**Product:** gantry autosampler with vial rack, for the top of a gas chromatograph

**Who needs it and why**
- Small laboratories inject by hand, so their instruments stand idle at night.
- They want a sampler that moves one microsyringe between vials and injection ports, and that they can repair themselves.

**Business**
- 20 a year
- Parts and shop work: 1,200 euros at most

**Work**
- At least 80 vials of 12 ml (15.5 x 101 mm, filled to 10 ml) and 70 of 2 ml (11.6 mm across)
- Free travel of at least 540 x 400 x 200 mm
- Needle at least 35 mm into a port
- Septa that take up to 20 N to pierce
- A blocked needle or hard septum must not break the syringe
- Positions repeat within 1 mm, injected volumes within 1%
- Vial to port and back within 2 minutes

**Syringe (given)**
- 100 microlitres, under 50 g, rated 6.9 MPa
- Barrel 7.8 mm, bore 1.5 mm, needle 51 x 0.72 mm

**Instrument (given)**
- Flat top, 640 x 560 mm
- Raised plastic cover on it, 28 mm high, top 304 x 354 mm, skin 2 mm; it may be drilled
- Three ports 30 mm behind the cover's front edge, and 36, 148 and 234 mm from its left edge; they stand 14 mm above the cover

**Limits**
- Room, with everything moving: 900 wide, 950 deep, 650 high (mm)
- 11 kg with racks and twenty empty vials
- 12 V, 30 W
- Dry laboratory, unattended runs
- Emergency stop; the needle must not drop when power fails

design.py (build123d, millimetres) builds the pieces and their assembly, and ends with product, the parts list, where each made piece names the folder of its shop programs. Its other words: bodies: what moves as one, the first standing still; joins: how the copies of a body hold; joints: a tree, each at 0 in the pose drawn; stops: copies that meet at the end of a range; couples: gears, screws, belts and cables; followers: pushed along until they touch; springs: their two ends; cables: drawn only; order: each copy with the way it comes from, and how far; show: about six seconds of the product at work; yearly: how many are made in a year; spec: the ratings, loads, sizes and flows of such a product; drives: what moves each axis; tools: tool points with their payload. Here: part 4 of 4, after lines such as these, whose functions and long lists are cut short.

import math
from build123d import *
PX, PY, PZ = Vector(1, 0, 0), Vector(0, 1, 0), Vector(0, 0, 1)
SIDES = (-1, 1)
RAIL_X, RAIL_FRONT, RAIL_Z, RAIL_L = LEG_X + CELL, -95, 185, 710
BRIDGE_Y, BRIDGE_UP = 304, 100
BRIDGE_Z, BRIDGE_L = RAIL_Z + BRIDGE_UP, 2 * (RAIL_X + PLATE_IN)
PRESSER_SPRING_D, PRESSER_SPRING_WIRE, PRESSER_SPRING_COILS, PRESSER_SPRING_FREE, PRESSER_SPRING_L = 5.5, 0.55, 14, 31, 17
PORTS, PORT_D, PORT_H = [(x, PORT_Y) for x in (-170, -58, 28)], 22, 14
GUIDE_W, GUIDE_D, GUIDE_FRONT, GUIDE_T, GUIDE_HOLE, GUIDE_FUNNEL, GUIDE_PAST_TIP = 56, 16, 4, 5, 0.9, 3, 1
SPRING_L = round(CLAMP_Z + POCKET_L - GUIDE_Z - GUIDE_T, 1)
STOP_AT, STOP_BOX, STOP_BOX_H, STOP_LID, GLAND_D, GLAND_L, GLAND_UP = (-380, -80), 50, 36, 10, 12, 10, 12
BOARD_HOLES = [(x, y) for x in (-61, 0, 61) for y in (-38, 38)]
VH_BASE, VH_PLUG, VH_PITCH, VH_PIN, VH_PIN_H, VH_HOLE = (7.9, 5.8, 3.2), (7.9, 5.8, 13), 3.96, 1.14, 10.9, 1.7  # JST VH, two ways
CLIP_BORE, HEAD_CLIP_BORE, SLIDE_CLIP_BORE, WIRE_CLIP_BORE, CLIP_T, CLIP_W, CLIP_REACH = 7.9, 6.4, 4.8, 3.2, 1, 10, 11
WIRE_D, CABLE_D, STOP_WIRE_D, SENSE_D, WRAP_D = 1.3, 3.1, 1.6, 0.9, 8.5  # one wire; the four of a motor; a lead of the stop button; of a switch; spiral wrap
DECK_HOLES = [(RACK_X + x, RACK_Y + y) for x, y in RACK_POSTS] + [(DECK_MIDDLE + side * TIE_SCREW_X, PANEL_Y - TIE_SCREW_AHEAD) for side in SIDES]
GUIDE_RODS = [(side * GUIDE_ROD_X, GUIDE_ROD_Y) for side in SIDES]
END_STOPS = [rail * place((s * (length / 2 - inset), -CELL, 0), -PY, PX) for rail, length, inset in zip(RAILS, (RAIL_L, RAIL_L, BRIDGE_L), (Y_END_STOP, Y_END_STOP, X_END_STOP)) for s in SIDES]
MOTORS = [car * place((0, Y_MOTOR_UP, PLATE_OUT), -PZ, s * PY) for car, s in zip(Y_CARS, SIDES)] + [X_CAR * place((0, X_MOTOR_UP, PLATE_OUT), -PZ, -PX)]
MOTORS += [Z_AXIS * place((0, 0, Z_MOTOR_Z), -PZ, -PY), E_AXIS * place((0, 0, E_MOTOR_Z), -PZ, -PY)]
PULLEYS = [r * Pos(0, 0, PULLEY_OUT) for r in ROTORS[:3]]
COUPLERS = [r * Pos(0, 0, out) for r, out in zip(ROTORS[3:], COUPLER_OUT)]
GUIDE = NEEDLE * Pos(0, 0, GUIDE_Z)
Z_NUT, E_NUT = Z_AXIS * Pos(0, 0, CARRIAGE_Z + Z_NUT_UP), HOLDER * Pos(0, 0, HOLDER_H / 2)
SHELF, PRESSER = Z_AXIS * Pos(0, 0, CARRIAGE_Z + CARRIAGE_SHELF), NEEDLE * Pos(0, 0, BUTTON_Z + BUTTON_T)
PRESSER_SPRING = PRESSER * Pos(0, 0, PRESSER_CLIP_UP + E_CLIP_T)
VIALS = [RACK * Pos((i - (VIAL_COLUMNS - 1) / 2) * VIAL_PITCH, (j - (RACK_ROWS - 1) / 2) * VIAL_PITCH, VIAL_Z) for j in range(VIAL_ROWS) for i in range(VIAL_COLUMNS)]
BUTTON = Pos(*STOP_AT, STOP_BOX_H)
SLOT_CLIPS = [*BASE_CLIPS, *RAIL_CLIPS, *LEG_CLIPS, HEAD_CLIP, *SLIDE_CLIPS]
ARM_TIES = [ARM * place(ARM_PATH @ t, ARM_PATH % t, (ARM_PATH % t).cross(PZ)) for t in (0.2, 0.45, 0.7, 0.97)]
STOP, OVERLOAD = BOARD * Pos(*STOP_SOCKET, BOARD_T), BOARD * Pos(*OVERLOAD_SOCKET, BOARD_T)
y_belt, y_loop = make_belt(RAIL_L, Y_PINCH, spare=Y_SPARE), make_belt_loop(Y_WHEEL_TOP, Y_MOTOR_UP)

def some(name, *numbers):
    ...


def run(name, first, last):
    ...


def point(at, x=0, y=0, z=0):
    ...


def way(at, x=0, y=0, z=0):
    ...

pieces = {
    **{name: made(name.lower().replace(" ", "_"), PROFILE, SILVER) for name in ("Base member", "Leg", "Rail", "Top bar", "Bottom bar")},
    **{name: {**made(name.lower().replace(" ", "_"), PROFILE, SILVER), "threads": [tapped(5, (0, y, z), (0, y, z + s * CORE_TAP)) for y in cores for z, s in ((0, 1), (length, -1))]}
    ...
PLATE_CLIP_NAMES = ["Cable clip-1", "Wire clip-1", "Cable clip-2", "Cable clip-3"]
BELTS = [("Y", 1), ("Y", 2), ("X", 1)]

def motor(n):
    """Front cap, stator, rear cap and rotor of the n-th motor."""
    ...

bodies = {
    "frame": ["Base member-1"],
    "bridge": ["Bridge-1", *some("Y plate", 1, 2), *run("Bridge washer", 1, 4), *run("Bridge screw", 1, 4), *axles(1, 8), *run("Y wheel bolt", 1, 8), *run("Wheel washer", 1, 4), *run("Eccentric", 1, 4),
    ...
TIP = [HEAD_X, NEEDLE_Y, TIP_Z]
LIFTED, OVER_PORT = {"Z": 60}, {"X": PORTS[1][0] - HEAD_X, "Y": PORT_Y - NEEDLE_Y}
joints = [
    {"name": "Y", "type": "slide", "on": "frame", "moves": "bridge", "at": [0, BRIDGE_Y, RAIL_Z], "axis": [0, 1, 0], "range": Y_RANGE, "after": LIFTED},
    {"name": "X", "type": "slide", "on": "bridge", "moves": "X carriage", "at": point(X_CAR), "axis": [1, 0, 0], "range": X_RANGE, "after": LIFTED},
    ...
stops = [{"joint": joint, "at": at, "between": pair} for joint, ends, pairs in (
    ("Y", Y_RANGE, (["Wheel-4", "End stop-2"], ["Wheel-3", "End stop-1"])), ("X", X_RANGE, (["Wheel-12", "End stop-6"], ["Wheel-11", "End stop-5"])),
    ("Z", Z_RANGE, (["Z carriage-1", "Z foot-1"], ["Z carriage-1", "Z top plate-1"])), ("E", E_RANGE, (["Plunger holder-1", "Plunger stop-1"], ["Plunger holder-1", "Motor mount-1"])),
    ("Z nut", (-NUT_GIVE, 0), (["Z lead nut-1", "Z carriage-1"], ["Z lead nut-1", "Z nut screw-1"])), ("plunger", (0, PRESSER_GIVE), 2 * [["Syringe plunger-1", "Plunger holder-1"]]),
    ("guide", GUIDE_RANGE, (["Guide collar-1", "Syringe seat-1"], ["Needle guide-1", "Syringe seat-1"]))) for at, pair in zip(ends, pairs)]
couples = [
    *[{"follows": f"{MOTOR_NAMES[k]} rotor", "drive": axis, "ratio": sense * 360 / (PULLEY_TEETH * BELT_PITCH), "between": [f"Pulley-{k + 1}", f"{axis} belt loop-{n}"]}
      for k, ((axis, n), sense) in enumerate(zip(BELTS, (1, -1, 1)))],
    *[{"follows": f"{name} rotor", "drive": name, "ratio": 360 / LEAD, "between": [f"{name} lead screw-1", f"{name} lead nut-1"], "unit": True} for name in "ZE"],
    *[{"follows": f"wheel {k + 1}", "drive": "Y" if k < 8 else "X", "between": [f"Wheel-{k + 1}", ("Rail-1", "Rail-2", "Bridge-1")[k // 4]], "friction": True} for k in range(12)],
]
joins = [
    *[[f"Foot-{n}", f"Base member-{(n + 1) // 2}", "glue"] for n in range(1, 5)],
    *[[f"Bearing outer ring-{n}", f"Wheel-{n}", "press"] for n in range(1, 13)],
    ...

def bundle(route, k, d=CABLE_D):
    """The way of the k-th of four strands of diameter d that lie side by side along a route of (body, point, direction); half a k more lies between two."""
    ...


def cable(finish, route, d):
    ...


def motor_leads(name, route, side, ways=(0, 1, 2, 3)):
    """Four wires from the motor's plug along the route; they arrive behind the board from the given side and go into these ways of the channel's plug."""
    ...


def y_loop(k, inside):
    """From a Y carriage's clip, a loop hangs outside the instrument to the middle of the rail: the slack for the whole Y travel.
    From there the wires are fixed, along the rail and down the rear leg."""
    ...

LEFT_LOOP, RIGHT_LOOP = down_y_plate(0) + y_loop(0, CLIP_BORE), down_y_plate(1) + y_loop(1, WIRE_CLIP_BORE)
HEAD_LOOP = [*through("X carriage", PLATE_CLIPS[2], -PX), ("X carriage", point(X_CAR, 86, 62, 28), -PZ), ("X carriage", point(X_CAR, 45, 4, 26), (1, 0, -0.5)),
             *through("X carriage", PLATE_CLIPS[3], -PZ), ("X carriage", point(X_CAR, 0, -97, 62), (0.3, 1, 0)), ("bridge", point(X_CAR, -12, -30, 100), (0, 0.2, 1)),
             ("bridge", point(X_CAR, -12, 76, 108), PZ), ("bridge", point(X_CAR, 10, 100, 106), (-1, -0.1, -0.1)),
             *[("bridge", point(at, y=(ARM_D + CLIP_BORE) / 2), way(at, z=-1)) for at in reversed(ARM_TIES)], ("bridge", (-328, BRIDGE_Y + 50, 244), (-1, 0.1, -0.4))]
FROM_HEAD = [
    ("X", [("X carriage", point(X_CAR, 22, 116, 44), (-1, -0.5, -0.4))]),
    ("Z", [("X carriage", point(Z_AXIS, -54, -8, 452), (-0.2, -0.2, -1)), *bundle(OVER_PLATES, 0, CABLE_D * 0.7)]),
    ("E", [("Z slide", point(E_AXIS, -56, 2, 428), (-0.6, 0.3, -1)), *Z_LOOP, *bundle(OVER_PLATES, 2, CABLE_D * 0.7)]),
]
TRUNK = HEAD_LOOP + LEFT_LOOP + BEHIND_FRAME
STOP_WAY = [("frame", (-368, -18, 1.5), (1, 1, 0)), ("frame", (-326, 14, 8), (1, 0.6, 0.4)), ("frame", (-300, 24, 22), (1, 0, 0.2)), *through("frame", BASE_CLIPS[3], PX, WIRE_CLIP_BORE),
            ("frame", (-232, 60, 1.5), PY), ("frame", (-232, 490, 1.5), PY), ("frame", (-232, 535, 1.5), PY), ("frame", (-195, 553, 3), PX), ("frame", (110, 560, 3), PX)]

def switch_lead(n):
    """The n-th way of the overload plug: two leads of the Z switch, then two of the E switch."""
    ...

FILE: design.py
# Supply: a 12 V, 5 A adapter (left out, like the computer on the USB socket) plugs into jack J1; fuse F1, 5 A.
#   +12V  after the fuse: feeds the controller module, whose regulator gives +5V, 0.1 A, to the drivers' logic. Diode D3 keeps the computer's USB supply off the motors.
#   VMOT  12 V, 2.5 A, after the emergency stop (socket J2, two 0.5 mm2 leads to the terminals in its box): it cuts all five drivers, and input A6 reads it.
#         Suppressor D2 holds it under 20 V when an axis is pushed by hand and its motors generate.
# Motors, 0.9 A a phase, each on a TMC2209 (2 A) by four 0.25 mm2 wires, black and green for one phase, red and blue for the other:
#   right Y: A1, J3    E: A2, J4    Z: A3, J5    X: A4, J6    left Y: A5, J7 (direction shared with A1)
#   The Y motors face each other: black and green change places in the right one's plug, so that both drive the bridge the same way.
# The controller sets the currents over a serial line: a third at rest (0.5 W in a motor) and while homing.
# Overload switches of Z and E: NC, in series, 5 V 2 mA, by four 0.08 mm2 leads to socket J8 and input A5. When one opens, or a lead breaks,
#   the controller halts within a step and ends the run: a missed septum or a blocked needle costs no syringe.
# Each driver reports a stall to an input of its own. After power-up or a stop, Z homes upward, and X and Y to an end stop, each Y motor by itself,
#   which squares the bridge. E creeps down until its overload switch opens.
# There is no brake, encoder or fan: the axes run open loop, and the screws hold by themselves.
cables = [
    *[wire for k, (name, start) in enumerate(FROM_HEAD) for wire in motor_leads(name, start + bundle(TRUNK, k), -1)],
    *motor_leads("left Y", [("bridge", (-364, BRIDGE_Y + 46, 238), (1, 0.4, -0.4))] + bundle(TRUNK, 3)[len(HEAD_LOOP):], -1),
    *motor_leads("right Y", [("bridge", (364, BRIDGE_Y + 46, 238), (-1, 0.4, -0.4))] + RIGHT_LOOP, 1, ways=(1, 0, 2, 3)),
    *[switch_lead(n) for n in range(4)],
    *[cable("#d8d8d6 rubber", [("frame", point(BUTTON, side * STOP_WIRE_D / 2, STOP_BOX / 2 + GLAND_L, GLAND_UP - STOP_BOX_H), PY),
                               *[(body, Vector(at) + Vector(heading).normalized().cross(PZ) * side * STOP_WIRE_D / 2, heading) for body, at, heading in STOP_WAY],
                               ("frame", point(STOP, side * VH_PITCH / 2, -14, 36), PZ), ("frame", point(STOP, side * VH_PITCH / 2, 0, VH_BASE[2] + VH_PLUG[2]), -PY)], STOP_WIRE_D) for side in SIDES],
    # Spiral wrap keeps the wires of the two big loops together, from clip to clip
    cable("#e4e4e2 plastic", y_loop(0, CLIP_BORE)[1:6], WRAP_D), cable("#26272b plastic", HEAD_LOOP[5:11], WRAP_D),
]


def put(copies, side=None, travel=40, **more):
    return {"put": [copies] if isinstance(copies, str) else copies, **({"from": [round(v, 3) + 0 for v in side], "travel": travel} if side else {}), **more}


def group(name, steps, side=None, travel=40, **more):
    return [{"group": name, "steps": steps}, put("@" + name, side, travel, **more)]


def bearing(n):
    return [f"Bearing outer ring-{n}", f"Bearing inner ring-{n}"]


def frame_steps():
    steps = [put(some("Base member", 1, 2)), put(run("Foot", 1, 4), -PZ, 3), put(some("Panel nut", 1, 2) + ["Frame clip nut-3"], PX, 240), put(some("Ear nut", 1, 2), PX, 180),
             put(some("Tie nut", 1, 2) + ["Frame clip nut-4"], -PX, 360)]
    for k, s in enumerate(SIDES):
        steps += [put(some("Bracket nut", k + 1, k + 3) + [f"Frame clip nut-{k + 1}"], s * PX, 60)]
    steps += [put(run("Leg", 1, 4), PZ), put(run("Bracket nut", 9, 12) + some("Frame clip nut", 7, 8), PZ, 210), put(run("Bracket nut", 13, 16), PZ, 80)]
    for k, s in enumerate(SIDES):
        rail = [put(f"Rail-{k + 1}"), put(f"Frame clip nut-{k + 5}", PY, 370), put(f"Bracket nut-{k + 5}", -PY, 90), put(f"Bracket nut-{k + 7}", PY, 160)]
        steps += [put(some("Corner bracket", k + 1, k + 3), path=[[0, 0, 5], [-s * 40, 0, 0]]), put(some("Bracket screw", k + 1, k + 3), PZ), put(some("Bracket screw", k + 9, k + 11), -s * PX),
                  put(some("Corner bracket", k + 5, k + 7), -PY), put(some("Bracket screw", k + 13, k + 15), -PY),
                  *group(f"rail {k + 1}", rail, s * PX), put(some("Bracket screw", k + 5, k + 7), -s * PX)]
    return steps


def wheel_steps(n, out):
    return [put(f"Wheel-{n}"), put(bearing(n), out, 10)]


def belt_drive_steps(n, out):
    """Motor and pulley on a carriage plate."""
    return [put(motor(n), out), *[put(run(name, 4 * n - 3, 4 * n), -out, 20) for name in ("Motor washer", "Motor screw")], put(f"Pulley-{n}", -out, 25),
            put(f"Pulley set screw-{2 * n - 1}", way(PULLEYS[n - 1], x=1), 8), put(f"Pulley set screw-{2 * n}", way(PULLEYS[n - 1], y=1), 8)]


def clip_steps(n, out):
    return [put(PLATE_CLIP_NAMES[n - 1], out), put(f"Plate clip screw-{n}", out), put(f"Plate clip nut-{n}", -out, 10)]


def y_carriage_steps(k, out):
    steps = [put(f"Y plate-{k + 1}"), *clip_steps(k + 1, out)]
    for n in range(4 * k + 1, 4 * k + 5):
        steps += group(f"wheel {n}", [*wheel_steps(n, out), put(f"Y wheel bolt-{n}", -out), put(f"Wheel spacer-{n}", out)], -out)
    steps += [put(some("Wheel washer", 2 * k + 1, 2 * k + 2) + some("Eccentric", 2 * k + 1, 2 * k + 2), out, 20), put(run("Wheel nut", 4 * k + 1, 4 * k + 4), out, 15)]
    return group(f"Y carriage {k + 1}", steps + belt_drive_steps(k + 1, out), -PY, BRIDGE_Y - RAIL_FRONT + 60)


def end_stop_steps(*numbers):
    return [*[put(f"End stop nut-{n}", Vector(way(END_STOPS[n - 1], x=SIDES[1 - n % 2]))) for n in numbers], put(some("End stop", *numbers), -PZ, 15), put(some("End stop screw", *numbers), -PZ, 20)]


def bridge_steps():
    carriage = [put("X front plate-1"), put(some("Wheel washer", 7, 8) + some("Eccentric", 7, 8), -PY, 10), put(run("X wheel bolt", 1, 4), -PY, 55), put(run("Wheel spacer", 13, 16), PY, 45)]
    for n in range(9, 13):
        carriage += group(f"wheel {n}", wheel_steps(n, PY), PY)
    drive = [put("X rear plate-1"), *belt_drive_steps(3, PY), *clip_steps(3, PY), *clip_steps(4, PY)]
    carriage += [put(run("Wheel spacer", 9, 12), PY), *group("X drive", drive, PY), put(some("Wheel washer", 5, 6) + some("Eccentric", 5, 6), PY, 20), put(run("Wheel nut", 9, 12), PY, 15)]
    steps = [put("Bridge-1"), *group("X carriage", carriage, PX, BRIDGE_L / 2 + 100), put("Belt nut-5", PX), put("Belt nut-6", -PX), *end_stop_steps(5, 6), *head_steps()]
    ends = [put(some(name, 2 * k + 1, 2 * k + 2), s * PX) for k, s in enumerate(SIDES) for name in ("Bridge washer", "Bridge screw")]
    belts = [put([f"{axis} belt-{n}", f"{axis} belt loop-{n}"], in_place="threaded") for axis, n in BELTS]
    return [*group("bridge", steps, PZ, 220), *ends, put(some("Belt nut", 2, 3), -PY), put(some("Belt nut", 1, 4), PY), *belts, put(run("Belt screw", 1, 6), PZ, 20), *end_stop_steps(1, 2, 3, 4)]


def rack_steps():
    """The frame is tied to the instrument, and the rack is built up on it. The vials go in last, under the cover, as for every batch."""
    backing = [put("Backing frame-1"), put(run("Backing nut", 1, len(DECK_HOLES)), -PZ, 10)]
    deck = [put(["Inlet cover-1", *run("Injection port", 1, len(PORTS))]), *group("backing", backing, -PZ), put("Tie plate-1", PZ), put(some("Deck screw", 1, 2), PZ)]
    tie = [*group("deck", deck, PZ, 250), put(some("Tie screw", 1, 2), PY)]
    rack = [put(run("Rack stud", 1, 4), PZ, 20), put("Rack floor-1", PZ, 130), put(run("Low post", 1, 4), PZ, 130), put("Lower rack shelf-1", PZ, 110), put(run("High post", 1, 4), PZ, 100),
            put("Upper rack shelf-1", PZ, 70), put(run("High post", 5, 8), PZ, 60), put(run("Rack nut", 1, 4), PZ, 20),
            *[put([f"Vial-{n}", f"Vial cap-{n}"], PZ, 125) for n in range(1, len(VIALS) + 1)], put("Rack cover-1", PZ), put(run("Thumb nut", 1, 4), PZ, 20)]
    tray = [put("Tray floor-1"), put(run("Tray washer", 1, 4), -PZ, 10), put(run("Tray bolt", 1, 4), -PZ), put(run("Tray spacer", 1, 4), PZ), put("Tray top-1", PZ),
            put(run("Tray washer", 5, 8), PZ, 15), put(run("Tray nut", 1, 4), PZ, 15)]
    return [*tie, *rack, *group("tray", tray, PZ, 250), put(some("Ear washer", 1, 2), PZ), put(some("Ear screw", 1, 2), PZ)]


def screw_motor_steps(n):
    return [put(motor(n)), put(f"Coupler-{n - 3}", -PZ, 20), put(f"Coupler set screw-{2 * n - 7}", way(COUPLERS[n - 4], x=1), 10)]


def slide_steps():
    steps = [put("Bottom bar-1"), put(some("Slide upright", 1, 2), PZ), put(some("Bar screw", 1, 2), -PZ), put(run("Carriage nut", 1, 4), PZ, 110), put("Top bar-1", PZ), put(some("Bar screw", 3, 4), PZ)]
    for k, s in enumerate(SIDES):
        steps += [put([f"Seat nut-{k + 1}", f"Mount nut-{k + 1}"], s * PX, 90)]
    steps += [put("Frame clip nut-10", -PX, 60), put("Frame clip nut-11", PX, 60)]
    seat = [put("Syringe seat-1"), put(some("Clamp insert", 1, 2), -PY, 10), put(some("Cap insert", 3, 4), PZ, 10), put(bearing(14), PZ, 10),
            put("Plunger stop-1", PZ), put(some("Plunger stop washer", 1, 2), PZ, 60), put(some("Plunger stop screw", 1, 2), PZ, 60)]
    syringe = [put(["Syringe barrel-1", "Syringe needle-1", "Syringe plunger-1"]), put("Barrel ring-1", -PZ, 90)]
    guide = [put("Needle guide-1"), put(some("Guide rod", 1, 2), PZ, 10), put(some("Guide spring", 1, 2), PZ, 100)]
    holder = [put("Plunger holder-1"), put(some("Holder insert", 1, 2), PX, 10), put("Presser spring-1", PX, 20), put("Presser-1", PZ, 45), put("Presser clip-1", PX, 20),
              put(["Overload switch-2", "Overload switch pin-2"], PX, 25), put("E switch screw-1", -PY, 20), put(["E lead screw-1", "E lead nut-1"], PZ, 110), put(some("E nut screw", 1, 2), PZ, 20)]
    plunger = [put("Yoke-1"), put(some("Ball bushing", 5, 6), PZ), *group("plunger holder", holder, -PY), put(some("Holder screw", 1, 2), -PX, 30)]
    mount = [put("Motor mount-1"), *group("E motor", screw_motor_steps(5), PZ, 45), put(run("Motor washer", 13, 16), -PZ), put(run("Motor screw", 13, 16), -PZ)]
    carriage = [put("Z carriage-1"), put(some("Ball bushing", 1, 2), -PZ, 55), put(some("Ball bushing", 3, 4), -PZ), put(["Overload switch-1", "Overload switch pin-1"], PY),
                put(some("Z switch screw", 1, 2), PY), put("Nut spring-1", PZ, 50), put(["Z lead screw-1", "Z lead nut-1"], PZ, 190), put(some("Z nut screw", 1, 2), PZ, 50)]
    return steps + [
        *group("seat", seat, -PY), put(some("Seat washer", 1, 2), -PY, 50), put(some("Seat screw", 1, 2), -PY, 50),
        *group("plunger drive", plunger, PZ, 230), put(some("E rod", 1, 2), PZ, 230), put("Bearing nut-2", -PZ, 50),
        *group("syringe", syringe, -PY), put("Barrel clamp-1", -PY), put(some("Clamp screw", 1, 2), -PY),
        *group("guide", guide, -PZ, 110), put(some("Guide collar", 1, 2), PZ, 12), put(some("Collar set screw", 1, 2), -PY, 10),
        *group("E drive", mount, PZ, 45), put(some("Mount washer", 1, 2), -PY, 50), put(some("Mount screw", 1, 2), -PY, 50), put("Coupler set screw-4", -PY, 25),
        *group("Z carriage", carriage, PY), put(run("Carriage washer", 1, 4), PY), put(run("Carriage screw", 1, 4), PY)]


def head_steps():
    top = [put("Z top plate-1"), *group("Z motor", screw_motor_steps(4), PZ, 45), put(run("Z motor screw", 1, 4), -PZ)]
    steps = [put("Z foot-1"), put(some("Cap insert", 1, 2), PZ), put(bearing(13), PZ), put("Bearing cap-1", PZ), put(some("Cap screw", 1, 2), PZ),
             put(some("Z upright", 1, 2), PZ), put(some("Z foot washer", 1, 2), -PZ), put(some("Z foot screw", 1, 2), -PZ, 50),
             put(run("Head nut", 1, 4) + ["Frame clip nut-9"], PZ, 240), put(some("Z rod", 1, 2), PZ),
             *group("slide", slide_steps(), PZ, 340), *group("Z drive", top, PZ, 50), put(some("Z top screw", 1, 2), PZ), put("Rod set screw-1", -PX, 12), put("Rod set screw-2", PX, 12),
             put("Coupler set screw-2", PY, 12), put("Bearing nut-1", -PZ, 15)]
    return [*group("head", steps, -PY, 150), put(run("Head washer", 1, 4), PY), put(run("Head screw", 1, 4), PY, 50)]


def electric_steps():
    n = len(BOARD_HOLES)
    panel = [put("Panel-1"), put(run("Board spacer", 1, n), PY), *group("board", [put("Control board-1"), put(run("Stepper driver", 1, 5) + run("Motor socket", 1, 5) + ["Overload socket-1", "Stop socket-1"], PY)], PY),
             put(run("Board screw", 1, n), PY), put(run("Board nut", 1, n), -PY, 10)]
    arm = [put("Cable arm-1"), put("Arm nut-1", -PX, 25), put("Arm washer-1", -PX, 25)]
    clips = ("Cable clip-4", "Wire clip-2", "Cable clip-5", "Wire clip-3", "Cable clip-6", "Wire clip-4", "Cable clip-7", "Wire clip-5", "Head clip-1", "Slide clip-1", "Wire clip-6")
    return [*group("panel", panel, PY), put(some("Panel washer", 1, 2), PY), put(some("Panel screw", 1, 2), PY), put(["Stop switch-1", "Stop mushroom-1"], PZ),
            *group("cable arm", arm, PX, 25), put("Arm washer-2", -PX, 15), put("Arm nut-2", -PX, 15), put(run("Cable tie", 1, len(ARM_TIES)), in_place="tied"),
            *[put(c, way(at, z=1), 15) for n, (clip, at) in enumerate(zip(clips, SLOT_CLIPS), 1) for c in (clip, f"Frame clip screw-{n}")],
            put([*run("Board plug", 1, 6), "Stop plug-1"], PY, 15), *[put(f"Motor plug-{k + 1}", way(at, y=1), 10) for k, at in enumerate(MOTORS)]]


order = [*frame_steps(), *rack_steps(), *y_carriage_steps(0, -PX), *y_carriage_steps(1, PX), *bridge_steps(), *electric_steps()]

product = {
    "name": "Gantry microsyringe autosampler",
    "yearly": 20,
    "pieces": pieces,
    "bodies": bodies,
    "joins": joins,
    "joints": joints,
    "stops": stops,
    "couples": couples,
    "followers": [
        {"joint": "guide", "between": ["Needle guide-1", "Rack cover-1", *run("Injection port", 1, len(PORTS))], "toward": -1},
        {"joint": "plunger", "between": ["Syringe plunger-1", "Syringe barrel-1"], "toward": -1},
        {"joint": "presser", "between": ["Presser-1", "Syringe plunger-1"], "toward": -1},
        {"joint": "Z switch", "between": ["Overload switch pin-1", "Z lead nut-1"], "toward": -1},
        {"joint": "E switch", "between": ["Overload switch pin-2", "Presser-1"], "toward": -1},
    ],
    "springs": [
        *[{"copy": f"Guide spring-{n}", "from": ["needle guide", point(GUIDE, x, y, GUIDE_T)], "to": ["Z slide", point(GUIDE, x, y, GUIDE_T + SPRING_L)]} for n, (x, y) in enumerate(GUIDE_RODS, 1)],
        {"copy": "Nut spring-1", "from": ["Z slide", point(SHELF)], "to": ["Z nut", point(Z_NUT)]},
        {"copy": "Presser spring-1", "from": ["presser", point(PRESSER_SPRING)], "to": ["plunger carriage", point(PRESSER_SPRING, z=PRESSER_SPRING_L)]},
    ],
    # Peak is the holding torque; rated is what is left of it at full speed on 12 V. The screws pass on 30%
    "drives": [
        {"joint": "Y", "by": ["Motor stator-1", "Motor rotor-1"], "rated": 40, "peak": 62, "speed": 100},
        {"joint": "Y", "by": ["Motor stator-2", "Motor rotor-2"], "rated": 40, "peak": 62, "speed": 100},
        {"joint": "X", "by": ["Motor stator-3", "Motor rotor-3"], "rated": 40, "peak": 62, "speed": 100},
        {"joint": "Z", "by": ["Head motor stator-1", "Head motor rotor-1"], "rated": 80, "peak": 280, "speed": 15},
        {"joint": "E", "by": ["Head motor stator-2", "Head motor rotor-2"], "rated": 80, "peak": 280, "speed": 15},
    ],
    "tools": [{"on": "Syringe needle-1", "at": TIP, "payload_kg": 0.05}],
    "cables": cables,
    "order": order,
    "spec": {"grams": 9800, "volts": 12, "watts": 30, "mates": [["Y plate-1", "NEMA 17"], ["X rear plate-1", "NEMA 17"], ["Z top plate-1", "NEMA 17"], ["Motor mount-1", "NEMA 17"]],
             "loads": [{"on": "Barrel clamp-1", "newtons": 20, "way": [0, 0, 1]}]},
    "show": [
        {"move": {"E": 55}, "seconds": 0.8},
        {"move": LIFTED, "seconds": 0.6},
        {"move": OVER_PORT, "seconds": 1},
        {"move": {"Z": -112}, "seconds": 0.9},
        {"move": {"E": 0}, "seconds": 0.5},
        {"move": {"Z": 100}, "seconds": 0.9},
        {"move": {"X": 207, "Y": 45}, "seconds": 1.2},
        {"move": {"X": 0, "Y": 0}, "seconds": 0.8},
        {"move": {"Z": 0}, "seconds": 0.6},
    ],
}
